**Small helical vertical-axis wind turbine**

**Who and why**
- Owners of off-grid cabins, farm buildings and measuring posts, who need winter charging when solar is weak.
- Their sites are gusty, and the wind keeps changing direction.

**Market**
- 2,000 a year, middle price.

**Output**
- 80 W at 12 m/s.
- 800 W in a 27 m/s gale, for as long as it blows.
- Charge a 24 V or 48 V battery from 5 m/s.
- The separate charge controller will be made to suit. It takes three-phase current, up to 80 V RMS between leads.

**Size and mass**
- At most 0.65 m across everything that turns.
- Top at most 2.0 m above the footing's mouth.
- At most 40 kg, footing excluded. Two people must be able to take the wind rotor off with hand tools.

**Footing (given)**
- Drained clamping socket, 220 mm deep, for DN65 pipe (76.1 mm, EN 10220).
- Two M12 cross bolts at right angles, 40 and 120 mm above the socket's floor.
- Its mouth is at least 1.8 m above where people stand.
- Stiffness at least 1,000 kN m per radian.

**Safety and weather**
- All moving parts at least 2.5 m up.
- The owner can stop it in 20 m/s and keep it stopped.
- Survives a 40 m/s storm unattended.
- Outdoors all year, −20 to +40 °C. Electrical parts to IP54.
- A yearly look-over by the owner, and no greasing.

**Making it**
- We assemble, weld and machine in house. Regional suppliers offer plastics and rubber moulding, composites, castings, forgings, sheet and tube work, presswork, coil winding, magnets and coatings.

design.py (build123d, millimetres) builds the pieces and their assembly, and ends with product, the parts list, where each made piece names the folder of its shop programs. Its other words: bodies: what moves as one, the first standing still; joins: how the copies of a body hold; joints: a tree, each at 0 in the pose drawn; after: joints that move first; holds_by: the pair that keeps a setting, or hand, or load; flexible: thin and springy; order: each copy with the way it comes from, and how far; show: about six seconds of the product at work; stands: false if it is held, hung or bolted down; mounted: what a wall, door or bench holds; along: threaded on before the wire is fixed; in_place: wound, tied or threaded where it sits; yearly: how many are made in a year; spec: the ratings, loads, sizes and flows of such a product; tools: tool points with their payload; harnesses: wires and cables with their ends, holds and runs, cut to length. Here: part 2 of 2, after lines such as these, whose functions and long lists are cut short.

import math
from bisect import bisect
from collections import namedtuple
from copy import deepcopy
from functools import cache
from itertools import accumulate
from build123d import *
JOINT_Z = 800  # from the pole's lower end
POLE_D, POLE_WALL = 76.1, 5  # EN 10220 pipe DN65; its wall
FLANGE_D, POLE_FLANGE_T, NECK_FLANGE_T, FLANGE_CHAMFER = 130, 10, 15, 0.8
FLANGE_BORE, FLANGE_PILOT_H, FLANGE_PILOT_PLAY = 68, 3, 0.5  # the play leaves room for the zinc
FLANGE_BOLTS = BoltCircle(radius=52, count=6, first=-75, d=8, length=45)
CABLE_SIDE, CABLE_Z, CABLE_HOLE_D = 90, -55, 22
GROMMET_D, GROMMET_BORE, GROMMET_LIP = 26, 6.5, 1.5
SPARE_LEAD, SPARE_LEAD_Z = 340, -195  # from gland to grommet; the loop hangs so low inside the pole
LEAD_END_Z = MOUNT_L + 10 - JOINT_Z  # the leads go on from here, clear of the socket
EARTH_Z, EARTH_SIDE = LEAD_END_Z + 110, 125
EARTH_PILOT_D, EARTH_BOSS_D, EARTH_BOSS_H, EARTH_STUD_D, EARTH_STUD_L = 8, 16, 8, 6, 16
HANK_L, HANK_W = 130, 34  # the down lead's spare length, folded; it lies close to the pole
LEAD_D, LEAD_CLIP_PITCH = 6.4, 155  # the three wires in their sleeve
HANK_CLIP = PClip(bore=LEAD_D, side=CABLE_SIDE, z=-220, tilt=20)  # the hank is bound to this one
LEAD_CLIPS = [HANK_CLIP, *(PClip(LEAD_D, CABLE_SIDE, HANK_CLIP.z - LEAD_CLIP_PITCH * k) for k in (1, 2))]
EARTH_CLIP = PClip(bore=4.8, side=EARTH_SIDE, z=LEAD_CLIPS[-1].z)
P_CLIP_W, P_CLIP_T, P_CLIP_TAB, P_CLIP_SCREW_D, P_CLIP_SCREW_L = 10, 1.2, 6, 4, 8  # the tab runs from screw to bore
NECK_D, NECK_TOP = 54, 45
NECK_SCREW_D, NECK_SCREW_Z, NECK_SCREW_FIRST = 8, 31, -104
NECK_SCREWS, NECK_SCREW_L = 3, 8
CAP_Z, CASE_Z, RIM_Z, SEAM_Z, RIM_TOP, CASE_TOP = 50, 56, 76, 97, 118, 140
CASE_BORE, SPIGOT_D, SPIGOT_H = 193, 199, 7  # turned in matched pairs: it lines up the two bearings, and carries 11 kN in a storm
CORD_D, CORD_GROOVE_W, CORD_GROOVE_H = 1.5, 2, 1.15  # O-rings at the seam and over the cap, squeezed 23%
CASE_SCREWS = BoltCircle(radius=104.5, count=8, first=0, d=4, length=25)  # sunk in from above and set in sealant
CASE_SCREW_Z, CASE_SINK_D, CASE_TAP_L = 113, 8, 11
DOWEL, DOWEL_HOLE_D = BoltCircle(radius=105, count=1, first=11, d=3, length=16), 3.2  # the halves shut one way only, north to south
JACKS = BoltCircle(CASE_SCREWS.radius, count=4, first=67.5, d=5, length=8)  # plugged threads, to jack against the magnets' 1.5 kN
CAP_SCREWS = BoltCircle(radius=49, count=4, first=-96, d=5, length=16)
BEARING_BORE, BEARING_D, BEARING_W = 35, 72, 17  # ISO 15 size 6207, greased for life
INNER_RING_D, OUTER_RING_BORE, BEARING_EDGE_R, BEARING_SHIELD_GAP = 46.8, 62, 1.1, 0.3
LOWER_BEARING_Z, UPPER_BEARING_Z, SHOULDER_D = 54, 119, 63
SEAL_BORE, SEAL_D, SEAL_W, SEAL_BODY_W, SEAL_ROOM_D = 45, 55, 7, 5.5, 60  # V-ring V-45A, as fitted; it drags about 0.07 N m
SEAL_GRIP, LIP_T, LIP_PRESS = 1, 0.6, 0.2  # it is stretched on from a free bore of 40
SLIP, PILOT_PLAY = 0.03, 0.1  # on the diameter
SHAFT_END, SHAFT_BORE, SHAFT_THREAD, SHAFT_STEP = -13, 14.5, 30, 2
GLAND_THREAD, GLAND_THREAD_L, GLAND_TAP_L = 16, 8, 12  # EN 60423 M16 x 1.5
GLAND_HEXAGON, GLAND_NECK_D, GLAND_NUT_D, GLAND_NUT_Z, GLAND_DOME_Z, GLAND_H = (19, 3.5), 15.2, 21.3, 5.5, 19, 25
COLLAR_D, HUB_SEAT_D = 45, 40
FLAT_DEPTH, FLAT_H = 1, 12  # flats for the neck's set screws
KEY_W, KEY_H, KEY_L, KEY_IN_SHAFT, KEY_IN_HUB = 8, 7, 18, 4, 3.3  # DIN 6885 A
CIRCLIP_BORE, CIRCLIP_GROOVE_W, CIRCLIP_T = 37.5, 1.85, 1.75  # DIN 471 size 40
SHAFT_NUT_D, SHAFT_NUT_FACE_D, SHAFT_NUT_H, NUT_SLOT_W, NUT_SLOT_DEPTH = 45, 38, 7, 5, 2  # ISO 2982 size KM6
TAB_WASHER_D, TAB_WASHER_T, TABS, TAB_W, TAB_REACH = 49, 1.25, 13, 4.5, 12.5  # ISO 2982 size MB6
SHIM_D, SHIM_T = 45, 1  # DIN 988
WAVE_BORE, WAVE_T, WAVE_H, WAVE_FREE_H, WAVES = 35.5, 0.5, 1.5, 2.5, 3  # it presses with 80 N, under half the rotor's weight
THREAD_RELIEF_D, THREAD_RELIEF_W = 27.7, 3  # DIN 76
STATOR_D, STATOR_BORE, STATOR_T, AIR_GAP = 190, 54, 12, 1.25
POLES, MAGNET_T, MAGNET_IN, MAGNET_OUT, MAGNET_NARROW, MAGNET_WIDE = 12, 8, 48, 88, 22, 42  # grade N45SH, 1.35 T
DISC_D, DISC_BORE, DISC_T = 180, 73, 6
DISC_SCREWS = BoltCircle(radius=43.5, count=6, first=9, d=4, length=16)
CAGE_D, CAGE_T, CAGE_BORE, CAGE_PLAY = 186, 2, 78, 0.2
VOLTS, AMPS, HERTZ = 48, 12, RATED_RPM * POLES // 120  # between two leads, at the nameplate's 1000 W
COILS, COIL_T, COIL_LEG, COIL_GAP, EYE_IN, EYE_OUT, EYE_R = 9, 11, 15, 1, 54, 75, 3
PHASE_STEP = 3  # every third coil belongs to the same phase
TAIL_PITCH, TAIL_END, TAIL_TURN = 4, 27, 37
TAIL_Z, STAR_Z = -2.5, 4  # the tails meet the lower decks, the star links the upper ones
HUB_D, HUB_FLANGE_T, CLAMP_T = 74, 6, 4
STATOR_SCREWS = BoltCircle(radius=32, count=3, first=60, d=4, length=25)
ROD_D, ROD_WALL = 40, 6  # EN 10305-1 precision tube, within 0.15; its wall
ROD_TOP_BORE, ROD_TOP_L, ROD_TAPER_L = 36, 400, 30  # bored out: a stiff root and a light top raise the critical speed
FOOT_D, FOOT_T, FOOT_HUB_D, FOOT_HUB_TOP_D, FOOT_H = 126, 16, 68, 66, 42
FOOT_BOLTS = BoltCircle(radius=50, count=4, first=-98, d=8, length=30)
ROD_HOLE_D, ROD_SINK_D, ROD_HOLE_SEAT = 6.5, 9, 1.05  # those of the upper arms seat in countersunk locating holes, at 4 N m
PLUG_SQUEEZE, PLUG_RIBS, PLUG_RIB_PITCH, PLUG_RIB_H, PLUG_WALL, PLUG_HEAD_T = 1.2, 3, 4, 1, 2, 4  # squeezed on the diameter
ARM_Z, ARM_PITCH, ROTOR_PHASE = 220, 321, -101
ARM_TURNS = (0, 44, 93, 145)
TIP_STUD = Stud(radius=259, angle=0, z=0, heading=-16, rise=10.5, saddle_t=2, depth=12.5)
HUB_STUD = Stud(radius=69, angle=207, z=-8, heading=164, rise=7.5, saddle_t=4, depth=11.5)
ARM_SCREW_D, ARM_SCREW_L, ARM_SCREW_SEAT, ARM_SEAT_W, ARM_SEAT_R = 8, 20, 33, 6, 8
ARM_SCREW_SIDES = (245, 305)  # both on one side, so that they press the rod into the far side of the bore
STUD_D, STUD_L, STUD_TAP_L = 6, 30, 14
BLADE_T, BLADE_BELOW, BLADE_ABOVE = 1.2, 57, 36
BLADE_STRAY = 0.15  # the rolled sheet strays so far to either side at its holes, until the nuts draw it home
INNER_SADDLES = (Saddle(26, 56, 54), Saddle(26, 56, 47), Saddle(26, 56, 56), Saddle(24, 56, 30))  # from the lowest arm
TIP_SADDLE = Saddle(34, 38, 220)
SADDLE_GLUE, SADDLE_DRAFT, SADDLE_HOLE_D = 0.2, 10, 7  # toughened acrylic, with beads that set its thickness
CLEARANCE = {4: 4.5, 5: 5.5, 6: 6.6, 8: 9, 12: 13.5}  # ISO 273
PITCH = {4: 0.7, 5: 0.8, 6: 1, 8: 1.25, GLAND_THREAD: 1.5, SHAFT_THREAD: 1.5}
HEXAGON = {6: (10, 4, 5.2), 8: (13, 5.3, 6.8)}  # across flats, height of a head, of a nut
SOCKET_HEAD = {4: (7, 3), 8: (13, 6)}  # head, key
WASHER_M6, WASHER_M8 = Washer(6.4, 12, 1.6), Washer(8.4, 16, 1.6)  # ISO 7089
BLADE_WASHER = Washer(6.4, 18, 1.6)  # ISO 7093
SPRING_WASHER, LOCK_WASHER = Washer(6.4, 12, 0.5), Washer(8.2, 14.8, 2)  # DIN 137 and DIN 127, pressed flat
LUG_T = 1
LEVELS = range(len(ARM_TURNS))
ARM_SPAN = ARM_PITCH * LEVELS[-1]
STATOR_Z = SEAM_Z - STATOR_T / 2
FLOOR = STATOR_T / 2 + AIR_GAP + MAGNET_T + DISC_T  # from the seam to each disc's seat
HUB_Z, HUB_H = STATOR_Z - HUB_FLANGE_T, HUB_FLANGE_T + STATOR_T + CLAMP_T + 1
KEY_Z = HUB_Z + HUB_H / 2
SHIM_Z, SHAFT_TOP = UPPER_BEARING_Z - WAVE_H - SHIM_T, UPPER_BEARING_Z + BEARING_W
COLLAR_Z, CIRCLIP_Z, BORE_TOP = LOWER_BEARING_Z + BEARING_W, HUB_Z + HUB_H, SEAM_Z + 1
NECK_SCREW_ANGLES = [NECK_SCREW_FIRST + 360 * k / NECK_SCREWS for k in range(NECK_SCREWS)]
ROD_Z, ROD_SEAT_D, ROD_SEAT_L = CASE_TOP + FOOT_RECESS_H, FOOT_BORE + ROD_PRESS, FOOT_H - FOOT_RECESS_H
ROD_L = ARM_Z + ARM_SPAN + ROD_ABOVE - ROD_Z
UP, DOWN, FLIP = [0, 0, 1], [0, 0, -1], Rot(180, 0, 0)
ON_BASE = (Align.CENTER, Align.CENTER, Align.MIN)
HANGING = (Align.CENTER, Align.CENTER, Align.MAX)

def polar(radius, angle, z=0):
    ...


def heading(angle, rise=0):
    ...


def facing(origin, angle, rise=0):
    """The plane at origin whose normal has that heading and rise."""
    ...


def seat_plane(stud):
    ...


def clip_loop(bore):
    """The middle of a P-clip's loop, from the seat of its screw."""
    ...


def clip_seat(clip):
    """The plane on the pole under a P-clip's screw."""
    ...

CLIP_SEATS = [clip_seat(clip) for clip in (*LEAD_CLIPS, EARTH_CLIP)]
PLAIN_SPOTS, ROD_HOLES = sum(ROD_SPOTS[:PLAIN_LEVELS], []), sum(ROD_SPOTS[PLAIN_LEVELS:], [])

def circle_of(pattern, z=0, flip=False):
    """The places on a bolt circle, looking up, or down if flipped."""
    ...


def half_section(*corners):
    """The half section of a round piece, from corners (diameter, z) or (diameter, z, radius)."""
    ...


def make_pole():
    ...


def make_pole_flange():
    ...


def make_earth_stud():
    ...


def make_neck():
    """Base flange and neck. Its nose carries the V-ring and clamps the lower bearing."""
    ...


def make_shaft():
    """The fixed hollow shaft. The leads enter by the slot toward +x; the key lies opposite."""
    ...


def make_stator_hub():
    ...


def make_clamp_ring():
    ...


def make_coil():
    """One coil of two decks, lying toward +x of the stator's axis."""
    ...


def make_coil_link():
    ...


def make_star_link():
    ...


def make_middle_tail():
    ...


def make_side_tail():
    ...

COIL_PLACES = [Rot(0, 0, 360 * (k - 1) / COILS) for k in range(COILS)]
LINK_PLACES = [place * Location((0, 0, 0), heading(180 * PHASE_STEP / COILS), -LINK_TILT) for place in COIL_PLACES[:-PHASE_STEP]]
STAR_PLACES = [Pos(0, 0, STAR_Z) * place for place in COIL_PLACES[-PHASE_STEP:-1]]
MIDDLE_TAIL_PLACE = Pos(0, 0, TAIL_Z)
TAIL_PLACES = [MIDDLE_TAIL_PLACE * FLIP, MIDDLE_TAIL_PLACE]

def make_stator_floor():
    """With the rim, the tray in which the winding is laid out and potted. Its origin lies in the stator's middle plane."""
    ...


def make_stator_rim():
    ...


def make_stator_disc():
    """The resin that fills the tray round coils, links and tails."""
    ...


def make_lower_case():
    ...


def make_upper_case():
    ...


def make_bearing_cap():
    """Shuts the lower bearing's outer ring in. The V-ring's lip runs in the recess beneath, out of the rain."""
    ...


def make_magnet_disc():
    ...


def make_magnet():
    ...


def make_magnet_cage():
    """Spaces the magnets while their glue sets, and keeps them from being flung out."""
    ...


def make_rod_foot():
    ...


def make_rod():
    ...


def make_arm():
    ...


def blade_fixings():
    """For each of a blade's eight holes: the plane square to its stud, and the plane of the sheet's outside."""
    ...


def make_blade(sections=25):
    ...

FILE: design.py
def make_saddle(size, stud, fixing):
    """Its flat back lies on z = 0, square to the stud; its face leans and curves as the blade does there."""
    square, sheet = fixing
    face = Pos(0, 0, stud.saddle_t) * square.location.inverse() * sheet.location
    high = 2 * stud.saddle_t
    with BuildPart() as saddle:
        with BuildSketch():
            SlotOverall(size.long, size.wide, rotation=90)
        extrude(amount=high, taper=SADDLE_DRAFT)
        with Locations(face * Pos(0, 0, -size.radius)):
            Cylinder(size.radius, 2 * size.long, rotation=(90, 0, 0), mode=Mode.INTERSECT)
        Cone(SADDLE_HOLE_D / 2, SADDLE_HOLE_D / 2 + high * math.tan(math.radians(SADDLE_DRAFT)), high, align=ON_BASE, mode=Mode.SUBTRACT)
    return saddle.part


def make_inner_saddle(level):
    return make_saddle(INNER_SADDLES[level], HUB_STUD, blade_fixings()[level])


def make_tip_saddle():
    return make_saddle(TIP_SADDLE, TIP_STUD, blade_fixings()[-1])


# ---------------------------------------------------------------- Bought parts


def make_ring(bore, outside, height):
    with BuildPart() as ring:
        Cylinder(outside / 2, height, align=ON_BASE)
        Hole(bore / 2)
    return ring.part


def make_lock_washer():
    with BuildPart() as washer:
        add(make_ring(*LOCK_WASHER))
        with Locations((LOCK_WASHER.d / 2, 0, LOCK_WASHER.t / 2)):
            Box(LOCK_WASHER.d, LOCK_WASHER.t / 2, 2 * LOCK_WASHER.t, rotation=(20, 0, 0), mode=Mode.SUBTRACT)
    return washer.part


def hexagon(flats, height):
    """A hexagon on z = 0 with its corners turned off."""
    corners = flats / math.cos(math.radians(30))
    bevel = 0.06 * flats
    with BuildPart(mode=Mode.PRIVATE) as head:
        with BuildSketch():
            RegularPolygon(flats / 2, 6, major_radius=False)
        extrude(amount=height)
        revolve(half_section((0, 0), (flats - 0.2, 0), (corners + 0.1, bevel), (corners + 0.1, height - bevel), (flats - 0.2, height), (0, height)),
                Axis.Z, mode=Mode.INTERSECT)
    return head.part


def shank(d, length):
    return half_section((0, 0), (0, -length), (d - 1, -length), (d, 0.5 - length), (d, 0))


def socket(key, z):
    with BuildSketch(Plane.XY.offset(z), mode=Mode.PRIVATE) as hollow:
        RegularPolygon(key / 2, 6, major_radius=False)
    return hollow.sketch


def make_hex_bolt(d, length):
    with BuildPart() as bolt:
        revolve(shank(d, length), Axis.Z)
        add(hexagon(*HEXAGON[d][:2]))
    return bolt.part


def make_lock_nut(d):
    flats, _, height = HEXAGON[d]
    with BuildPart() as nut:
        add(hexagon(flats, height))
        with Locations((0, 0, height)):
            Cone(0.47 * flats, 0.4 * flats, 0.3 * d, align=ON_BASE)
        Hole(d / 2)
    return nut.part


def make_cap_screw(d, length):
    head, key = SOCKET_HEAD[d]
    with BuildPart() as screw:
        revolve(shank(d, length), Axis.Z)
        Cylinder(head / 2, d, align=ON_BASE)
        chamfer(screw.edges().sort_by(Axis.Z)[-1], d / 10)
        extrude(socket(key, d), amount=-0.55 * d, mode=Mode.SUBTRACT)
    return screw.part


def make_countersunk_screw(d, length, key):
    with BuildPart() as screw:
        revolve(shank(d, length), Axis.Z)
        Cone(d / 2, 1.12 * d, 0.62 * d, align=HANGING)
        extrude(socket(key, 0), amount=-0.44 * d, mode=Mode.SUBTRACT)
    return screw.part


def make_stud(d, length, key=0):
    with BuildPart() as stud:
        revolve(shank(d, length), Axis.Z)
        if key:
            extrude(socket(key, 0), amount=-0.4 * d, mode=Mode.SUBTRACT)
    return stud.part


def make_dowel():
    with BuildPart() as dowel:
        Cylinder(DOWEL.d / 2, DOWEL.length, align=ON_BASE)
        chamfer(dowel.edges().filter_by(GeomType.CIRCLE), 0.3)
    return dowel.part


def make_bearing_inner():
    with BuildPart() as ring:
        revolve(half_section((BEARING_BORE, 0, BEARING_EDGE_R), (INNER_RING_D, 0), (INNER_RING_D, BEARING_W),
                             (BEARING_BORE, BEARING_W, BEARING_EDGE_R)), Axis.Z)
    return ring.part


def make_bearing_outer():
    with BuildPart() as ring:
        revolve(half_section((OUTER_RING_BORE, 0), (BEARING_D, 0, BEARING_EDGE_R), (BEARING_D, BEARING_W, BEARING_EDGE_R),
                             (OUTER_RING_BORE, BEARING_W)), Axis.Z)
        with Locations((0, 0, BEARING_W / 2)):
            Cylinder(OUTER_RING_BORE / 2, BEARING_W - 2 * BEARING_SHIELD_GAP)  # the balls, between their two shields
        Hole(INNER_RING_D / 2 + BEARING_SHIELD_GAP)
    return ring.part


def make_lip_seal():
    bore, tip = SEAL_BORE - SEAL_GRIP, SEAL_W + LIP_PRESS
    with BuildPart() as seal:  # its body grips the neck, and its thin lip lies against the cap
        revolve(half_section((bore, 0), (SEAL_D - 1, 0, 0.5), (SEAL_D - 1, SEAL_BODY_W - 2, 0.5), (SEAL_BORE + 3, SEAL_BODY_W - 2),
                             (SEAL_BORE + 3, SEAL_BODY_W - 1), (SEAL_D, tip - LIP_T), (SEAL_D - LIP_T, tip), (SEAL_BORE + 3, SEAL_BODY_W),
                             (bore, SEAL_BODY_W)), Axis.Z)
    return seal.part


def make_o_ring(bore):
    with BuildPart() as ring:
        Torus((bore + CORD_D) / 2, CORD_D / 2)
    return ring.part


def make_key():
    with BuildPart() as key:
        with BuildSketch():
            SlotOverall(KEY_L, KEY_W, rotation=90)
        extrude(amount=KEY_H)
    return key.part


def make_circlip():
    with BuildPart() as clip:
        with BuildSketch():
            with Locations((-0.8, 0)):
                Circle(CIRCLIP_BORE / 2 + 3.6)
            with Locations((CIRCLIP_BORE / 2 + 2.5, 0)):
                RectangleRounded(7, 15, 2)
                Rectangle(10, 3, mode=Mode.SUBTRACT)
                with GridLocations(0, 9, 1, 2):
                    Circle(1.25, mode=Mode.SUBTRACT)
            Circle(CIRCLIP_BORE / 2, mode=Mode.SUBTRACT)
        extrude(amount=CIRCLIP_T)
    return clip.part


def make_shaft_nut():
    with BuildPart() as nut:
        revolve(half_section((SHAFT_THREAD, 0), (SHAFT_NUT_FACE_D, 0), (SHAFT_NUT_D, 2), (SHAFT_NUT_D, SHAFT_NUT_H), (SHAFT_THREAD, SHAFT_NUT_H)), Axis.Z)
        with PolarLocations(SHAFT_NUT_D / 2, 4):
            Box(2 * NUT_SLOT_DEPTH, NUT_SLOT_W, SHAFT_NUT_H, align=ON_BASE, mode=Mode.SUBTRACT)
    return nut.part


def make_tab_washer():
    """Its inner tab lies in the shaft's groove; the outer tab toward +x is bent into a slot of the nut."""
    corner, bend = (Align.MIN, Align.MIN), SHAFT_NUT_D / 2 - NUT_SLOT_DEPTH + 0.1
    with BuildPart() as washer:
        with BuildSketch():
            Circle(SHAFT_NUT_FACE_D / 2)
            with PolarLocations(0, TABS - 1, 360 / TABS, 360 - 360 / TABS):
                Rectangle(TAB_WASHER_D / 2, TAB_W, align=(Align.MIN, Align.CENTER))
            Circle(SHAFT_THREAD / 2 + PILOT_PLAY, mode=Mode.SUBTRACT)
        extrude(amount=TAB_WASHER_T)
        with BuildSketch(Plane.XZ) as tabs:
            with Locations((TAB_REACH, 0)):
                Rectangle(bend + TAB_WASHER_T - TAB_REACH, TAB_WASHER_T, align=corner)
            with Locations((bend, 0)):
                Rectangle(TAB_WASHER_T, TAB_WASHER_T + TAB_WASHER_D / 2 - bend, align=corner)
            fillet(tabs.vertices().sort_by_distance((bend + TAB_WASHER_T, 0, 0))[0], TAB_WASHER_T)
        extrude(amount=TAB_W / 2, both=True)
    return washer.part


def make_wave_washer():
    swing = (WAVE_H - WAVE_T) / 2
    rims = [Edge.make_spline([polar(d / 2, angle, swing * (1 + math.cos(math.radians(WAVES * angle)))) for angle in range(0, 360, 5)], periodic=True)
            for d in (WAVE_BORE, SHIM_D)]
    with BuildPart() as washer:
        extrude(Face.make_surface_from_curves(*rims), amount=WAVE_T, dir=UP)
    return washer.part


def make_gland():
    with BuildPart() as gland:
        Cylinder(GLAND_THREAD / 2, GLAND_THREAD_L, align=HANGING)
        add(hexagon(*GLAND_HEXAGON))
        revolve(half_section((0, 0), (GLAND_NECK_D, 0), (GLAND_NECK_D, GLAND_NUT_Z), (GLAND_NUT_D, GLAND_NUT_Z), (GLAND_NUT_D, GLAND_DOME_Z),
                             (GLAND_NECK_D, GLAND_H), (0, GLAND_H)), Axis.Z)
        Hole(GROMMET_BORE / 2)
    return gland.part


def make_grommet():
    """Its origin lies on the pole's outside; its flange and its inner bead follow the wall."""
    pole_axis, inside = Plane((0, 0, -POLE_D / 2), z_dir=(0, 1, 0)), POLE_D / 2 - POLE_WALL
    with BuildPart() as grommet:
        revolve(half_section((0, -2 * POLE_WALL), (CABLE_HOLE_D - 1, -2 * POLE_WALL), (GROMMET_D, 0), (GROMMET_D, GROMMET_LIP, 1), (0, GROMMET_LIP)), Axis.Z)
        with BuildSketch(pole_axis):
            Circle(POLE_D / 2)
            Circle(inside, mode=Mode.SUBTRACT)
        extrude(amount=GROMMET_D, both=True, mode=Mode.SUBTRACT)
        with Locations((0, 0, 0.5)):
            Cylinder(CABLE_HOLE_D / 2, POLE_WALL + 2.6, align=HANGING)
        Hole(GROMMET_BORE / 2)
    return grommet.part


def make_p_clip(bore):
    """Its origin lies under its screw, and its loop toward +x."""
    loop = clip_loop(bore)
    with BuildPart() as clip:
        with BuildSketch(Plane.XZ):
            with Locations((loop.X, 0)):
                Rectangle(loop.X + P_CLIP_W / 2, 2 * P_CLIP_T, align=(Align.MAX, Align.MIN))
            with Locations((loop.X, loop.Z)):
                Circle(bore / 2 + P_CLIP_T)
                Circle(bore / 2, mode=Mode.SUBTRACT)
        extrude(amount=P_CLIP_W / 2, both=True)
        fillet(clip.edges().filter_by(Axis.Z).group_by(Axis.X)[0], 0.4 * P_CLIP_W)
        Hole(CLEARANCE[P_CLIP_SCREW_D] / 2)
    return clip.part


def make_rod_plug():
    crest = ROD_TOP_BORE + PLUG_SQUEEZE
    root = crest - 2 * PLUG_RIB_H
    hollow, end = root - 2 * PLUG_WALL, -PLUG_RIBS * PLUG_RIB_PITCH
    ribs = [(d, end + (k + share) * PLUG_RIB_PITCH) for k in range(PLUG_RIBS) for d, share in ((root, 0), (crest, 0.5), (crest, 0.75), (root, 0.75))]
    with BuildPart() as plug:  # keeps the rain out of the rod
        revolve(half_section((0, 0), (hollow, 0), (hollow, end), *ribs, (root, 0), (ROD_D, 0), (ROD_D, PLUG_HEAD_T, 2.5), (0, PLUG_HEAD_T)), Axis.Z)
    return plug.part


# ---------------------------------------------------------------- Places


def at(z, turn=0):
    return Location((0, 0, JOINT_Z + z), turn)


def bolts(pattern, z, flip=False):
    return circle_of(pattern, JOINT_Z + z, flip)


def radial(radius, angle, z):
    return facing(polar(radius, angle, JOINT_Z + z), angle).location


def spring_seat(square, sheet):
    """How far along the stud the spring washer lies: on the flat washer's highest side."""
    slant = math.radians(square.z_dir.get_angle(sheet.z_dir))
    return (BLADE_STRAY + BLADE_WASHER.t) / math.cos(slant) + SPRING_WASHER.d / 2 * math.tan(slant)


ARM_PLACES = [at(ARM_Z + ARM_PITCH * k, ROTOR_PHASE + ARM_TURNS[k]) for k in LEVELS]
BLADE_PLACES = [at(ARM_Z, ROTOR_PHASE + side) for side in (0, 180)]
ROD_PLACE = at(ROD_Z, ROTOR_PHASE)
ARM_SCREW_PLACES = [ROD_PLACE * spot.offset(ARM_SCREW_L - sunk).location  # their tips press; their heads stay clear
                    for spots, sunk in ((PLAIN_SPOTS, 0), (ROD_HOLES, ROD_HOLE_SEAT)) for spot in spots]
FIXINGS = [(blade, square, sheet) for blade in BLADE_PLACES for square, sheet in blade_fixings()]
SEAT_PLACES = [(stud, blade * Location((0, 0, ARM_PITCH * k), ARM_TURNS[k]) * seat_plane(stud).location)
               for blade in BLADE_PLACES for stud in (HUB_STUD, TIP_STUD) for k in LEVELS]
INNER_SEATS, TIP_SEATS = ([place for stud, place in SEAT_PLACES if stud is kind] for kind in (HUB_STUD, TIP_STUD))
STUD_PLACES = [place * Pos(0, 0, STUD_L - stud.depth) for stud, place in SEAT_PLACES]
BLADE_WASHER_PLACES = [blade * sheet.offset(BLADE_STRAY).location for blade, _, sheet in FIXINGS]
SPRING_WASHER_PLACES = [blade * square.offset(spring_seat(square, sheet)).location for blade, square, sheet in FIXINGS]
# Every second magnet is turned over, in both rings alike, so that a north pole faces a south pole across the stator.
MAGNET_PLACES = [at(SEAM_Z + side * (FLOOR - DISC_T - MAGNET_T / 2), 360 * k / POLES) * Pos(MAGNET_IN, 0) * Rot(180 * (k % 2), 0, 0)
                 for side in (-1, 1) for k in range(POLES)]
DISC_SCREW_PLACES = bolts(DISC_SCREWS, SEAM_Z - FLOOR + DISC_T + CAGE_T) + bolts(DISC_SCREWS, SEAM_Z + FLOOR - DISC_T - CAGE_T, flip=True)
NECK_SCREW_PLACES = [radial(BEARING_BORE / 2 - FLAT_DEPTH + NECK_SCREW_L, angle, NECK_SCREW_Z) for angle in NECK_SCREW_ANGLES]
FLANGE_WASHER_PLACES = bolts(FLANGE_BOLTS, -POLE_FLANGE_T, flip=True) + bolts(FLANGE_BOLTS, NECK_FLANGE_T)
EARTH_PLACE = radial(POLE_D / 2, EARTH_SIDE, EARTH_Z)

if __name__ == "__main__":
    arm, blade, magnet, magnet_disc, magnet_cage = make_arm(), make_blade(), make_magnet(), make_magnet_disc(), make_magnet_cage()
    inner_saddles, tip_saddle = [make_inner_saddle(level) for level in LEVELS], make_tip_saddle()
    bearing_inner, bearing_outer = make_bearing_inner(), make_bearing_outer()
    washer_m8, blade_washer, spring_washer = (make_ring(*washer) for washer in (WASHER_M8, BLADE_WASHER, SPRING_WASHER))
    lock_washer, nut_m8, nut_m6 = make_lock_washer(), make_lock_nut(FLANGE_BOLTS.d), make_lock_nut(STUD_D)
    flange_bolt, foot_bolt = (make_hex_bolt(ring.d, ring.length) for ring in (FLANGE_BOLTS, FOOT_BOLTS))
    case_screw, disc_screw, stator_screw = (make_cap_screw(ring.d, ring.length) for ring in (CASE_SCREWS, DISC_SCREWS, STATOR_SCREWS))
    arm_screw, cap_screw = make_cap_screw(ARM_SCREW_D, ARM_SCREW_L), make_countersunk_screw(CAP_SCREWS.d, CAP_SCREWS.length, key=3)
    neck_screw, jack_plug = make_stud(NECK_SCREW_D, NECK_SCREW_L, key=4), make_stud(JACKS.d, JACKS.length, key=2.5)
    blade_stud, lead_clip, clip_screw = make_stud(STUD_D, STUD_L, key=3), make_p_clip(LEAD_D), make_cap_screw(P_CLIP_SCREW_D, P_CLIP_SCREW_L)
    assembly = Compound(children=[
        Location() * make_pole(),  # Pole-1
        at(0) * make_pole_flange(),  # Pole flange-1
        EARTH_PLACE * make_earth_stud(),  # Earth stud-1
        EARTH_PLACE * Pos(0, 0, EARTH_BOSS_H + LUG_T) * make_ring(*WASHER_M6),  # Earth washer-1
        EARTH_PLACE * Pos(0, 0, EARTH_BOSS_H + LUG_T + WASHER_M6.t) * nut_m6,  # Earth nut-1
        radial(POLE_D / 2, CABLE_SIDE, CABLE_Z) * make_grommet(),  # Grommet-1
        *[clip_seat(clip).location * lead_clip for clip in LEAD_CLIPS],  # Lead clip
        clip_seat(EARTH_CLIP).location * make_p_clip(EARTH_CLIP.bore),  # Earth lead clip-1
        *[seat.offset(2 * P_CLIP_T).location * clip_screw for seat in CLIP_SEATS],  # Clip screw
        at(0) * make_neck(),  # Neck-1
        *[place * washer_m8 for place in FLANGE_WASHER_PLACES],  # Flange washer
        *[place * flange_bolt for place in bolts(FLANGE_BOLTS, -POLE_FLANGE_T - WASHER_M8.t, flip=True)],  # Flange bolt
        *[place * nut_m8 for place in bolts(FLANGE_BOLTS, NECK_FLANGE_T + WASHER_M8.t)],  # Flange nut
        *[place * neck_screw for place in NECK_SCREW_PLACES],  # Neck screw
        at(0) * make_shaft(),  # Shaft-1
        at(-FLANGE_PILOT_H) * FLIP * make_tab_washer(),  # Tab washer-1
        at(-FLANGE_PILOT_H - TAB_WASHER_T) * FLIP * make_shaft_nut(),  # Shaft nut-1
        at(SHAFT_END) * FLIP * make_gland(),  # Gland-1
        radial(HUB_SEAT_D / 2 - KEY_IN_SHAFT, 180, KEY_Z) * make_key(),  # Key-1
        at(HUB_Z) * make_stator_hub(),  # Stator hub-1
        at(SEAM_Z) * make_stator_floor(),  # Stator floor-1
        at(SEAM_Z) * make_stator_rim(),  # Stator rim-1
        at(SEAM_Z) * make_stator_disc(),  # Stator disc-1
        *[at(SEAM_Z) * place * make_coil() for place in COIL_PLACES],  # Coil
        *[at(SEAM_Z) * place * make_coil_link() for place in LINK_PLACES],  # Coil link
        *[at(SEAM_Z) * place * make_star_link() for place in STAR_PLACES],  # Star link
        *[at(SEAM_Z) * place * make_side_tail() for place in TAIL_PLACES],  # Side tail
        at(SEAM_Z) * MIDDLE_TAIL_PLACE * make_middle_tail(),  # Middle tail-1
        at(STATOR_Z + STATOR_T) * make_clamp_ring(),  # Clamp ring-1
        *[place * stator_screw for place in bolts(STATOR_SCREWS, STATOR_Z + STATOR_T + CLAMP_T)],  # Stator screw
        at(CIRCLIP_Z, 120) * make_circlip(),  # Circlip-1

        at(SHIM_Z) * make_ring(BEARING_BORE, SHIM_D, SHIM_T),  # Shim-1
        at(SHIM_Z + SHIM_T) * make_wave_washer(),  # Wave washer-1
        *[at(z) * bearing_inner for z in (LOWER_BEARING_Z, UPPER_BEARING_Z)],  # Bearing inner
        *[at(z) * bearing_outer for z in (LOWER_BEARING_Z, UPPER_BEARING_Z)],  # Bearing outer
        at(0) * make_lower_case(),  # Lower case-1
        at(0) * make_upper_case(),  # Upper case-1
        at(SEAM_Z - CORD_GROOVE_H / 2) * make_o_ring(SPIGOT_D),  # O-ring-1
        bolts(DOWEL, SEAM_Z - DOWEL.length / 2)[0] * make_dowel(),  # Dowel-1
        *[place * case_screw for place in bolts(CASE_SCREWS, CASE_SCREW_Z)],  # Case screw
        *[place * jack_plug for place in bolts(JACKS, CASE_SCREW_Z)],  # Jack plug
        at(0) * make_bearing_cap(),  # Bearing cap-1
        at(LOWER_BEARING_Z + CORD_GROOVE_H / 2) * make_o_ring(BEARING_D),  # Cap O-ring-1
        at(NECK_TOP) * make_lip_seal(),  # Lip seal-1
        *[place * cap_screw for place in bolts(CAP_SCREWS, CAP_Z, flip=True)],  # Cap screw
        *[at(SEAM_Z + side * (FLOOR - DISC_T / 2)) * magnet_disc for side in (-1, 1)],  # Magnet disc
        *[at(SEAM_Z + side * (FLOOR - DISC_T - CAGE_T / 2)) * magnet_cage for side in (-1, 1)],  # Magnet cage
        *[place * disc_screw for place in DISC_SCREW_PLACES],  # Disc screw
        *[place * magnet for place in MAGNET_PLACES],  # Magnet
        at(CASE_TOP) * make_rod_foot(),  # Rod foot-1
        *[place * lock_washer for place in bolts(FOOT_BOLTS, CASE_TOP + FOOT_T)],  # Foot lock washer
        *[place * foot_bolt for place in bolts(FOOT_BOLTS, CASE_TOP + FOOT_T + LOCK_WASHER.t)],  # Foot bolt
        ROD_PLACE * make_rod(),  # Rod-1
        at(ROD_Z + ROD_L) * make_rod_plug(),  # Rod plug-1
        *[place * arm for place in ARM_PLACES],  # Arm
        *[place * arm_screw for place in ARM_SCREW_PLACES],  # Arm screw
        *[place * blade for place in BLADE_PLACES],  # Blade
        *[place * inner_saddles[0] for place in INNER_SEATS[0::len(LEVELS)]],  # Bottom saddle
        *[place * inner_saddles[1] for place in INNER_SEATS[1::len(LEVELS)]],  # Lower saddle
        *[place * inner_saddles[2] for place in INNER_SEATS[2::len(LEVELS)]],  # Upper saddle
        *[place * inner_saddles[3] for place in INNER_SEATS[3::len(LEVELS)]],  # Top saddle
        *[place * tip_saddle for place in TIP_SEATS],  # Tip saddle
        *[place * blade_stud for place in STUD_PLACES],  # Blade stud
        *[place * blade_washer for place in BLADE_WASHER_PLACES],  # Blade washer
        *[place * spring_washer for place in SPRING_WASHER_PLACES],  # Spring washer
        *[place * Pos(0, 0, SPRING_WASHER.t) * nut_m6 for place in SPRING_WASHER_PLACES],  # Blade nut
    ])


# ---------------------------------------------------------------- Product


def copies(piece, count, first=1):
    return [f"{piece}-{k}" for k in range(first, first + count)]


def made(folder, material, finish, **more):
    return {"folder": folder, "material": material, "finish": finish, **more}


def screws(standard, ring, finish):
    return {"bought": f"{standard} M{ring.d}x{ring.length}", "finish": finish}


def p_clip(bore):
    return {"bought": f"P-clip for a {bore} mm cable, UV-stable", "material": "PA6", "finish": "black plastic", "grams": 1}


def thread(d, start, end, male=False):
    return {"male": male, "d": d, "pitch": PITCH[d], "from": list(start), "to": list(end)}


def put(what, way, travel):
    return {"put": [what] if isinstance(what, str) else what, "from": list(way), "travel": travel}


def wind_down(copy, ease, twist, travel):
    """From above along the rotor's twist, in degrees from arm to arm; then turned home by so many degrees."""
    return {**put(copy, UP, travel), "at": [0, 0, 0], "lead": ARM_PITCH * 360 / twist, "turn": {"at": [0, 0, 0], "axis": UP, "angle": ease}}


def put_each(piece, places, travel):
    """One step a copy, each along its own axis."""
    return [put(f"{piece}-{k + 1}", Plane(place).z_dir, travel) for k, place in enumerate(places)]


def lock_arm(level, between_blades=False):
    """One step for each screw of an arm. Between the blades it is brought down the scoop, and in along the bar."""
    sides, turn = len(ARM_SCREW_SIDES), ROTOR_PHASE + ARM_TURNS[level]
    way_in = [list(polar(70, turn)), [0, 0, ARM_PITCH + 100]] if between_blades else []
    return [{"put": [screw], "path": [list(polar(25, turn + side)), *way_in]}
            for screw, side in zip(copies("Arm screw", sides, sides * level + 1), ARM_SCREW_SIDES)]


def saddles_of(blade):
    """The saddles of the first (0) or second (1) blade, each with its place."""
    names = [f"{piece}-{blade + 1}" for piece in INNER_SADDLE_NAMES] + copies("Tip saddle", len(LEVELS), len(LEVELS) * blade + 1)
    return [(name, place) for name, (_, place) in zip(names, SEAT_PLACES[len(names) * blade:])]


def beside_pole(off, z, side=CABLE_SIDE):
    return list(polar(POLE_D / 2 + off, side, JOINT_Z + z))


def by_clip(clip, offset=(0, 0, 0)):
    return list(clip_seat(clip).from_local_coords(clip_loop(clip.bore) + offset))


def clipped(copy, clip):
    return {"by": copy, "at": by_clip(clip), "along": list(-clip_seat(clip).y_dir)}


def bound(angle, way):
    """The hold of a strand of the hank, which passes up (1) or down (-1) on that side of the clip's loop."""
    aside = Plane.XZ.from_local_coords(polar(LEAD_D + P_CLIP_T, angle))
    return {"by": "tape", "on": "Lead clip-1", "at": by_clip(HANK_CLIP, aside), "along": list(way * clip_seat(HANK_CLIP).y_dir)}


def hank_loop(end):
    """The length and the way round the lower (-1) or upper (1) end of the hank."""
    centre = Vector(0, (HANK_L - HANK_W) / 2)
    return [round(2 * centre.Y + math.pi * HANK_W / 2), *(by_clip(HANK_CLIP, end * (centre + polar(HANK_W / 2, angle))) for angle in (0, 90, 180))]


WHITE, BLADE_WHITE, BLACK, STAINLESS = "#ecebe6 paint", "#f1f0ea paint", "black paint", "stainless steel"
INNER_SADDLE_NAMES = ("Bottom saddle", "Lower saddle", "Upper saddle", "Top saddle")
SERIES = [(f"Coil link-{k + 1}", f"Coil-{k + 1}", f"Coil-{k + 1 + PHASE_STEP}") for k in range(COILS - PHASE_STEP)]
LAST_COILS = copies("Coil", PHASE_STEP, COILS - PHASE_STEP + 1)
STAR = [(f"Star link-{k + 1}", *LAST_COILS[k:k + 2]) for k in range(len(STAR_PLACES))]
TAILS = [("Side tail-1", "Coil-1"), ("Middle tail-1", "Coil-2"), ("Side tail-2", "Coil-3")]
STUD_THREADS = [thread(STUD_D, seat.origin.rotate(Axis.Z, side), seat.offset(-STUD_TAP_L).origin.rotate(Axis.Z, side))
                for seat in map(seat_plane, (TIP_STUD, HUB_STUD)) for side in (0, 180)]
SHAFT_THREADS = [thread(SHAFT_THREAD, (0, 0, SHAFT_END), (0, 0, SHAFT_STEP - THREAD_RELIEF_W), male=True),
                 thread(GLAND_THREAD, (0, 0, SHAFT_END), (0, 0, SHAFT_END + GLAND_TAP_L))]
# Deutsch DTP: latched, sealed to IP67 at its joint and round each wire, with size 12 contacts; a sealing plug shuts the fourth way.
PLUG = {"by": "Deutsch 4", "amps": 25, "mm2": 4, "at": beside_pole(20, CABLE_Z - 60), "row": [1, 0, 0]}
SPARE_LOOP = [list(polar(radius, CABLE_SIDE, JOINT_Z + z))
              for radius, z in ((-22, SPARE_LEAD_Z + 25), (0, SPARE_LEAD_Z), (22, SPARE_LEAD_Z + 25), (8, CABLE_Z - 25))]
PHASES = "UVW"
STORM = 1200  # N of side wind on the standing rotor at 45 m/s
BRAKE_TORQUE = 70  # N m, with the winding shorted at full speed; the nameplate's output takes 17.5

product = {
    "name": "Helical vertical-axis wind turbine",
    "yearly": 2000,
    "pieces": {
        "Pole": made("pole", "structural steel S355", WHITE),
        "Pole flange": made("pole_flange", "structural steel S355", WHITE),
        "Earth stud": made("earth_stud", "stainless steel 304", STAINLESS),
        "Neck": made("neck", "steel C45", WHITE),
        "Shaft": made("shaft", "alloy steel 42CrMo4", "blackened steel", threads=SHAFT_THREADS),
        "Stator hub": made("stator_hub", "aluminium 6061-T6", "aluminium"),
        "Clamp ring": made("clamp_ring", "aluminium 5052-H32", "aluminium"),
        "Stator floor": made("stator_floor", "G10 laminate", "#b9c47a plastic"),
        "Stator rim": made("stator_rim", "filament-wound GRP", "#b9c47a plastic"),
        "Stator disc": made("stator_disc", "cast epoxy", "#8a5a22 plastic"),
        "Coil": made("coil", "copper winding", "copper"),
        "Coil link": made("coil_link", "copper ETP", "tin"),
        "Star link": made("star_link", "copper ETP", "tin"),
        "Side tail": made("side_tail", "copper ETP", "tin"),
        "Middle tail": made("middle_tail", "copper ETP", "tin"),
        "Lower case": made("lower_case", "aluminium A356", WHITE, inside="aluminium"),
        "Upper case": made("upper_case", "aluminium A356", WHITE, inside="aluminium"),
        "Bearing cap": made("bearing_cap", "aluminium 6061-T6", WHITE),
        "Magnet disc": made("magnet_disc", "mild steel S235", "zinc steel"),
        "Magnet cage": made("magnet_cage", "aluminium 5052-H32", "aluminium"),
        "Magnet": made("magnet", "magnet NdFeB", "nickel"),
        "Rod foot": made("rod_foot", "structural steel S355", BLACK),
        "Rod": made("rod", "structural steel S355", BLACK),
        "Arm": made("arm", "aluminium A356", "#dcdad4 paint", threads=STUD_THREADS),
        "Blade": made("blade", "aluminium 5052-H32", BLADE_WHITE),
        **{name: made(name.lower().replace(" ", "_"), "aluminium A380", BLADE_WHITE) for name in (*INNER_SADDLE_NAMES, "Tip saddle")},
        # Both bearings are 6207-2Z/C4: shields that don't rub let the rotor start under 4 m/s, and the play allows for frost on the seats
        "Bearing inner": {"bought": "BEARING 6207"},
        "Bearing outer": {"bought": "BEARING 6207"},
        "Lip seal": {"bought": f"V-ring seal V-{SEAL_BORE}A", "material": "rubber NBR", "finish": "black rubber", "grams": 4},
        "O-ring": {"bought": f"ORING {SPIGOT_D}x{CORD_D}", "material": "rubber EPDM"},
        "Cap O-ring": {"bought": f"ORING {BEARING_D}x{CORD_D}", "material": "rubber NBR"},
        "Dowel": {"bought": f"ISO2338 {DOWEL.d}x{DOWEL.length}", "finish": STAINLESS},
        "Key": {"bought": f"parallel key DIN6885 A {KEY_W}x{KEY_H}x{KEY_L}", "material": "steel C45", "finish": "steel", "grams": 6},
        "Circlip": {"bought": f"circlip DIN471 {HUB_SEAT_D}x{CIRCLIP_T}", "material": "spring steel", "finish": "blackened steel", "grams": 6,
                    "flexible": True},
        "Shim": {"bought": f"shim ring DIN988 {BEARING_BORE}x{SHIM_D}x{SHIM_T}", "material": "spring steel", "finish": "steel", "grams": 5},
        "Wave washer": {"bought": f"wave spring washer {WAVE_BORE}x{SHIM_D}x{WAVE_T}, free height {WAVE_FREE_H}", "material": "spring steel",
                        "finish": "blackened steel", "grams": 2},
        "Tab washer": {"bought": "tab washer MB6", "material": "steel DC01", "finish": "zinc steel", "grams": 8},
        "Shaft nut": {"bought": "slotted lock nut KM6 M30x1.5", "material": "steel C45", "finish": "zinc steel", "grams": 43,
                      "threads": [thread(SHAFT_THREAD, (0, 0, 0), (0, 0, SHAFT_NUT_H))]},
        "Gland": {"bought": f"GLAND M{GLAND_THREAD}", "finish": "black plastic"},  # the case breathes along the sleeve, into the pole
        "Grommet": {"bought": f"cable grommet for a {CABLE_HOLE_D} mm hole", "material": "rubber EPDM", "finish": "black rubber", "grams": 4},
        "Rod plug": {"bought": f"ribbed rubber tube plug {ROD_D}", "material": "rubber EPDM", "finish": "black rubber", "grams": 9},
        "Lead clip": p_clip(LEAD_D),
        "Earth lead clip": p_clip(EARTH_CLIP.bore),
        "Clip screw": {"bought": f"ISO4762 M{P_CLIP_SCREW_D}x{P_CLIP_SCREW_L}", "finish": STAINLESS},
        "Earth washer": {"bought": "ISO7089 M6", "finish": STAINLESS},
        "Earth nut": {"bought": "ISO7040 M6", "finish": STAINLESS},
        "Flange bolt": screws("ISO4017", FLANGE_BOLTS, STAINLESS),
        "Flange washer": {"bought": "ISO7089 M8", "finish": STAINLESS},
        "Flange nut": {"bought": "ISO7040 M8", "finish": STAINLESS},
        "Neck screw": {"bought": f"ISO4026 M{NECK_SCREW_D}x{NECK_SCREW_L}", "material": "stainless steel 316", "finish": "blackened steel"},
        "Stator screw": screws("ISO4762", STATOR_SCREWS, STAINLESS),
        "Disc screw": screws("ISO4762", DISC_SCREWS, STAINLESS),
        "Case screw": screws("ISO4762", CASE_SCREWS, STAINLESS),
        "Jack plug": screws("ISO4026", JACKS, STAINLESS),
        "Cap screw": screws("ISO10642", CAP_SCREWS, WHITE),  # stainless, with painted heads
        "Foot bolt": screws("ISO4017", FOOT_BOLTS, STAINLESS),
        "Foot lock washer": {"bought": f"split lock washer DIN127 B M{FOOT_BOLTS.d}, free height {2 * LOCK_WASHER.t}",
                             "material": "stainless spring steel 301", "finish": STAINLESS, "grams": 1.6},
        "Arm screw": {"bought": f"ISO4762 M{ARM_SCREW_D}x{ARM_SCREW_L}", "finish": STAINLESS},
        "Blade stud": {"bought": f"ISO4026 M{STUD_D}x{STUD_L}", "finish": STAINLESS},
        "Blade washer": {"bought": "large washer ISO7093 M6", "material": "stainless steel 304", "finish": STAINLESS, "grams": 2.8},
        "Spring washer": {"bought": "DIN137 M6", "finish": STAINLESS},
        "Blade nut": {"bought": "ISO7040 M6", "finish": STAINLESS},
    },
    "bodies": {
        "mast": ["Pole-1"],
        "rotor": ["Lower case-1", "Upper case-1", "O-ring-1", "Dowel-1", "Bearing cap-1", "Rod foot-1", "Rod-1", "Rod plug-1",
                  *copies("Bearing outer", 2), *copies("Case screw", CASE_SCREWS.count), *copies("Jack plug", JACKS.count),
                  "Cap O-ring-1", *copies("Cap screw", CAP_SCREWS.count),
                  *copies("Magnet disc", 2), *copies("Magnet cage", 2), *copies("Disc screw", 2 * DISC_SCREWS.count), *copies("Magnet", 2 * POLES),
                  *copies("Foot lock washer", FOOT_BOLTS.count), *copies("Foot bolt", FOOT_BOLTS.count),
                  *copies("Arm", len(LEVELS)), *copies("Arm screw", 2 * len(LEVELS)), *copies("Blade", 2),
                  *[saddle for k in range(2) for saddle, _ in saddles_of(k)],
                  *[copy for piece in ("Blade stud", "Blade washer", "Spring washer", "Blade nut") for copy in copies(piece, len(FIXINGS))]],
    },
    "joins": [
        ["Pole flange-1", "Pole-1", "weld"], ["Earth stud-1", "Pole-1", "weld"],
        ["Rod-1", "Rod foot-1", "press"], ["Rod-1", "Rod foot-1", "weld"],  # the foot goes on at 300 C, and is welded from beneath
        ["Grommet-1", "Pole-1", "snap"], ["Rod plug-1", "Rod-1", "press"], ["Lip seal-1", "Neck-1", "press"], ["Dowel-1", "Lower case-1", "press"],
        # Each ring stops on a shoulder. The outer ones go in with retaining compound, so that they don't creep in a warm case
        ["Bearing inner-1", "Shaft-1", "press"], ["Bearing outer-1", "Lower case-1", "press"], ["Bearing outer-2", "Upper case-1", "press"],
        *[[f"Magnet-{k + 1}", f"Magnet disc-{k // POLES + 1}", "glue"] for k in range(2 * POLES)],
        *[[wire, coil, "solder"] for wire, *coils in SERIES + STAR + TAILS for coil in coils],  # to the bared end of each deck's outermost turn
        *[[saddle, f"Blade-{k + 1}", "glue"] for k in range(2) for saddle, _ in saddles_of(k)],  # on masked faces; the studs clamp them too
        *[[standing, "Stator floor-1", "glue"] for standing in ["Stator rim-1", *copies("Coil", COILS)]],
        *[[face, "Stator hub-1", "glue"] for face in ("Stator floor-1", "Stator disc-1")],  # bonded as well as clamped, for the brake's torque
        *[["Stator disc-1", potted, "glue"]  # the resin itself bonds to what it is poured round
          for potted in ["Stator floor-1", "Stator rim-1", *copies("Coil", COILS), *(wire for wire, *_ in SERIES + STAR + TAILS)]],
    ],
    # Only the wind turns this axis; the generator, without gearing, loads it and brakes it: 1.45 N m an ampere.
    # The controller shorts the winding at 650 rpm: 68 N m cold and 55 warm, against the 21 of the nameplate's wind. As is usual in this class
    # there is no other brake. The short holds the rotor to a crawl for good in a mean wind of 24 m/s, for 15 minutes at 27 and for 3 at 35;
    # so for service, and while a forecast storm is still to come, the rotor is shorted and its lowest arm is lashed to the neck's flange.
    # The round sides of the scoops lead: clockwise, seen from above. The rod is straightened to run within 0.3 at its top, the blades are
    # paired to 10 g, and the assembled wind rotor is balanced to 1 kg mm at its lowest and its top arm, with washers on their tip studs.
    # The critical speed is 865 rpm in a rigid footing, 1.2 times the overspeed of 720, and 795 in the softest allowed, of 1000 kN m a radian.
    # The controller doesn't dwell between 370 and 470 rpm, where the scoops' twice-a-turn push meets that mode.
    # The pole must not be lengthened. To put the blades out of reach, 2.5 m up, the buyer's socket stands on a roof, a pier,
    # or a column of 273 x 6.3 pipe 1.8 m high (820 rpm).
    # At the overspeed each magnet pulls 30 N on its glue and its cage. There, and standing in the storm, the blades bear 130 MPa at most,
    # beside their saddles; their sheet yields at 160 or more.
    "joints": [{"name": "rotor", "type": "hinge", "on": "mast", "moves": "rotor", "at": [0, 0, JOINT_Z + SEAM_Z], "axis": DOWN, "holds_by": "load"}],
    # The one supply is the winding: three phases in star, to 48 V between leads, 12 A and 65 Hz; 70 A for the moment of braking.
    # Its leads run down the shaft, hang in a spare loop and leave the pole to a sealed and latched 25 A plug.
    # The down lead goes on to the charge controller, which stands apart with brake switch, rectifier, boost stage, dump load and battery fuse.
    # The flanges meet on unpainted, greased faces, and the earth lead bonds the pole to its earth rod.
    "harnesses": [
        {"name": "Stator leads", "after": "Stator disc-1",
         "ends": {**{phase: {"on": tail, "by": "solder", "at": [TAIL_END, TAIL_PITCH * (k - 1), JOINT_Z + SEAM_Z + TAIL_Z], "out": [-1, 0, 0]}
                     for k, (phase, (tail, _)) in enumerate(zip(PHASES, TAILS))},
                  # The crimped contacts click into the housing once the leads are through gland and grommet
                  "plug": {**PLUG, "out": UP, "mates": "Down lead.plug", "fitted_in_place": True, "after": "Grommet-1"}},
         "holds": {"bore": {"at": [0, 0, JOINT_Z + RIM_Z], "along": DOWN},
                   "gland": {"by": "Gland-1", "at": [0, 0, JOINT_Z + SHAFT_END - 10], "along": DOWN, "after": "Gland-1"},
                   "grommet": {"by": "Grommet-1", "at": beside_pole(-POLE_WALL / 2, CABLE_Z), "along": list(heading(CABLE_SIDE)), "after": "Grommet-1"}},
         "runs": [*[{"via": [phase, 39, "bore"], "cover": "shrink"} for phase in PHASES],  # the sleeves cover the soldered joints
                  {"via": ["bore", 102, "gland", SPARE_LEAD, *SPARE_LOOP, "grommet", 48, "plug"], "cover": "yellow sleeve"}],
         "wires": [[phase, f"{phase}.1", f"plug.{k + 1}", "2.5 mm2 yellow PTFE", AMPS] for k, phase in enumerate(PHASES)]},
        {"name": "Down lead",
         "ends": {"plug": {**PLUG, "out": DOWN, "mates": "Stator leads.plug"},
                  "controller": {"by": "open", "at": beside_pole(6, LEAD_END_Z), "out": UP}},
         "holds": {"hank up": bound(10, 1), "hank down": bound(80, -1),
                   **{f"clip {k}": clipped(f"Lead clip-{k}", clip) for k, clip in enumerate(LEAD_CLIPS, 1)}},
         "runs": [{"via": ["plug", 80, "clip 1", *hank_loop(-1), "hank up", *hank_loop(1), "hank down",
                           LEAD_CLIP_PITCH + 5, "clip 2", LEAD_CLIP_PITCH, "clip 3", 40, "controller"], "cover": "red sleeve"}],
         "wires": [[phase, f"plug.{k + 1}", f"controller.{k + 1}", "2.5 mm2 red PTFE", AMPS] for k, phase in enumerate(PHASES)]},
        {"name": "Earth lead", "after": "Earth stud-1",
         "ends": {"stud": {"on": "Earth stud-1", "by": "ring M6", "at": beside_pole(EARTH_BOSS_H, EARTH_Z, EARTH_SIDE), "out": DOWN,
                           "row": list(heading(EARTH_SIDE))},
                  "rod": {"by": "open", "at": beside_pole(4, LEAD_END_Z, EARTH_SIDE), "out": UP}},
         "holds": {"clip": clipped("Earth lead clip-1", EARTH_CLIP)},
         "runs": [["stud", 60, "clip", 40, "rod"]],
         "wires": [["PE", "stud.1", "rod.1", "6 mm2 green-yellow"]]},
    ],
    "order": [
        {"group": "winding", "steps": [  # laid out and soldered in a jig
            {"put": copies("Coil", COILS)}, *[put(link, UP, 20) for link, *_ in SERIES + STAR], put([tail for tail, _ in TAILS], UP, 20)]},
        {"group": "stator", "steps": [
            {"put": ["Stator floor-1"]}, put("@winding", UP, 20), put("Stator rim-1", UP, 20), {"put": ["Stator disc-1"], "in_place": "poured"},
            put("Stator hub-1", DOWN, 30), put("Clamp ring-1", UP, 15), put(copies("Stator screw", STATOR_SCREWS.count), UP, 30)]},
        {"group": "core", "steps": [
            {"put": ["Shaft-1"]}, put("Key-1", heading(180), 15), put("@stator", UP, 60),
            put("Circlip-1", UP, 40), put("Shim-1", UP, 30), put("Wave washer-1", UP, 30)]},
        {"group": "neck", "steps": [{"put": ["Neck-1"]}, put("Lip seal-1", UP, 15)]},
        {"group": "upper half", "steps": [
            {"put": ["Upper case-1"]}, put(["Bearing outer-2", "Bearing inner-2"], DOWN, 50),
            put("Magnet disc-2", DOWN, 30), put("Magnet cage-2", DOWN, 30),
            put(copies("Disc screw", DISC_SCREWS.count, DISC_SCREWS.count + 1), DOWN, 35), put(copies("Magnet", POLES, POLES + 1), DOWN, 30)]},
        {"group": "generator", "steps": [
            {"put": ["Lower case-1"]}, put(["Bearing outer-1", "Bearing inner-1"], DOWN, 30), put("Cap O-ring-1", DOWN, 15), put("Bearing cap-1", DOWN, 15),
            put(copies("Cap screw", CAP_SCREWS.count), DOWN, 25), put("Dowel-1", UP, 15), put("Magnet disc-1", UP, 30), put("Magnet cage-1", UP, 30),
            put(copies("Disc screw", DISC_SCREWS.count), UP, 35), put(copies("Magnet", POLES), UP, 30),
            # The washer's tab is bent into the nut only once that is tight
            put("@core", UP, 120), put("@neck", DOWN, 80), put("Tab washer-1", DOWN, 20), put("Shaft nut-1", DOWN, 20),
            *put_each("Neck screw", NECK_SCREW_PLACES, 20), put("Gland-1", DOWN, 20), put("O-ring-1", UP, 50), put("@upper half", UP, 50),
            put(copies("Case screw", CASE_SCREWS.count), UP, 40), put(copies("Jack plug", JACKS.count), UP, 20)]},
        {"group": "welded rod", "steps": [{"put": ["Rod foot-1"]}, put("Rod-1", UP, 40)]},
        *[{"group": f"scoop {k + 1}",
           "steps": [{"put": [f"Blade-{k + 1}"]}, *[put(saddle, -Plane(place).z_dir, 15) for saddle, place in saddles_of(k)]]} for k in range(2)],
        {"put": ["Pole-1"]}, put("Pole flange-1", UP, 20), put("Earth stud-1", heading(EARTH_SIDE), 15),
        put("Earth washer-1", heading(EARTH_SIDE), 25), put("Earth nut-1", heading(EARTH_SIDE), 25),
        # Each clip is opened again and closed round its lead when that is laid
        *[put(clip, seat.z_dir, 15) for clip, seat in zip([*copies("Lead clip", len(LEAD_CLIPS)), "Earth lead clip-1"], CLIP_SEATS)],
        *put_each("Clip screw", [seat.location for seat in CLIP_SEATS], 15),
        put("@generator", UP, 60), put("Grommet-1", heading(CABLE_SIDE), 15),
        put(copies("Flange washer", FLANGE_BOLTS.count), DOWN, 10), put(copies("Flange bolt", FLANGE_BOLTS.count), DOWN, 55),
        *[{"put": [f"{piece}-{first + k}"], "path": [[0, 0, 20], list(polar(80, FLANGE_BOLTS.first + 360 * k / FLANGE_BOLTS.count))]}
          for piece, first in (("Flange washer", FLANGE_BOLTS.count + 1), ("Flange nut", 1)) for k in range(FLANGE_BOLTS.count)],
        put("@welded rod", UP, 30), put(copies("Foot lock washer", FOOT_BOLTS.count), UP, 30), put(copies("Foot bolt", FOOT_BOLTS.count), UP, 60),
        # The two lower arms first; the blades come down round them, the upper arms between the blades, and the studs go in through the sheet.
        # The lower arms' screws are only snug until the blades' holes have set those arms, and are tightened last.
        put("Arm-1", UP, ARM_SPAN + 50), *lock_arm(0), put("Arm-2", UP, ARM_SPAN - ARM_PITCH + 50), *lock_arm(1),
        *[wind_down(f"@scoop {k + 1}", ease=-3, twist=44.5, travel=ARM_SPAN + 150) for k in range(2)],
        wind_down("Arm-3", ease=7, twist=52, travel=ARM_PITCH + 100), *lock_arm(2, between_blades=True),
        wind_down("Arm-4", ease=10, twist=52, travel=100), *lock_arm(3),
        put("Rod plug-1", UP, 20), *put_each("Blade stud", STUD_PLACES, 30),
        *put_each("Blade washer", STUD_PLACES, 20), *put_each("Spring washer", STUD_PLACES, 20), *put_each("Blade nut", STUD_PLACES, 20),
    ],
    "show": [{"move": {"rotor": 180}, "seconds": 2}, {"move": {"rotor": 1080}, "seconds": 4, "steady": True}],
    "stands": False,
    "mounted": ["Pole-1"],
    "spec": {
        "size": [None, None, JOINT_Z + ARM_Z + ARM_SPAN + BLADE_ABOVE],
        "grams": 33000,
        # The nameplate holds in a gale of 27 m/s; 12 m/s gives 100 W. A 24 V battery charges from 225 rpm, or about 4 m/s.
        "volts": VOLTS, "amps": AMPS, "hz": HERTZ, "watts": 1000, "watts_lost": 200, "ka": 0.07, "ip": 54,
        "cooling": "IC418",  # a shut case, cooled by the wind in which it turns
        # With the leads shorted, the wind rotor lifts off whole once all four foot bolts are out
        "swap": {"pull": UP, "grip": "Rod-1", "release": "Foot bolt-1", "live": False, "tools": True},
        "loads": [*[{"on": arm_copy, "newtons": STORM / len(LEVELS), "way": [1, 0, 0]} for arm_copy in copies("Arm", len(LEVELS))],
                  {"joint": "rotor", "newton_metres": BRAKE_TORQUE}],
        "mates": [["Neck-1", f"PCD {2 * FLANGE_BOLTS.radius}"], ["Rod foot-1", f"PCD {2 * FOOT_BOLTS.radius}"], ["Earth stud-1", "stud M6"],
                  ["Pole-1", "DN65 pipe"]],
    },
}
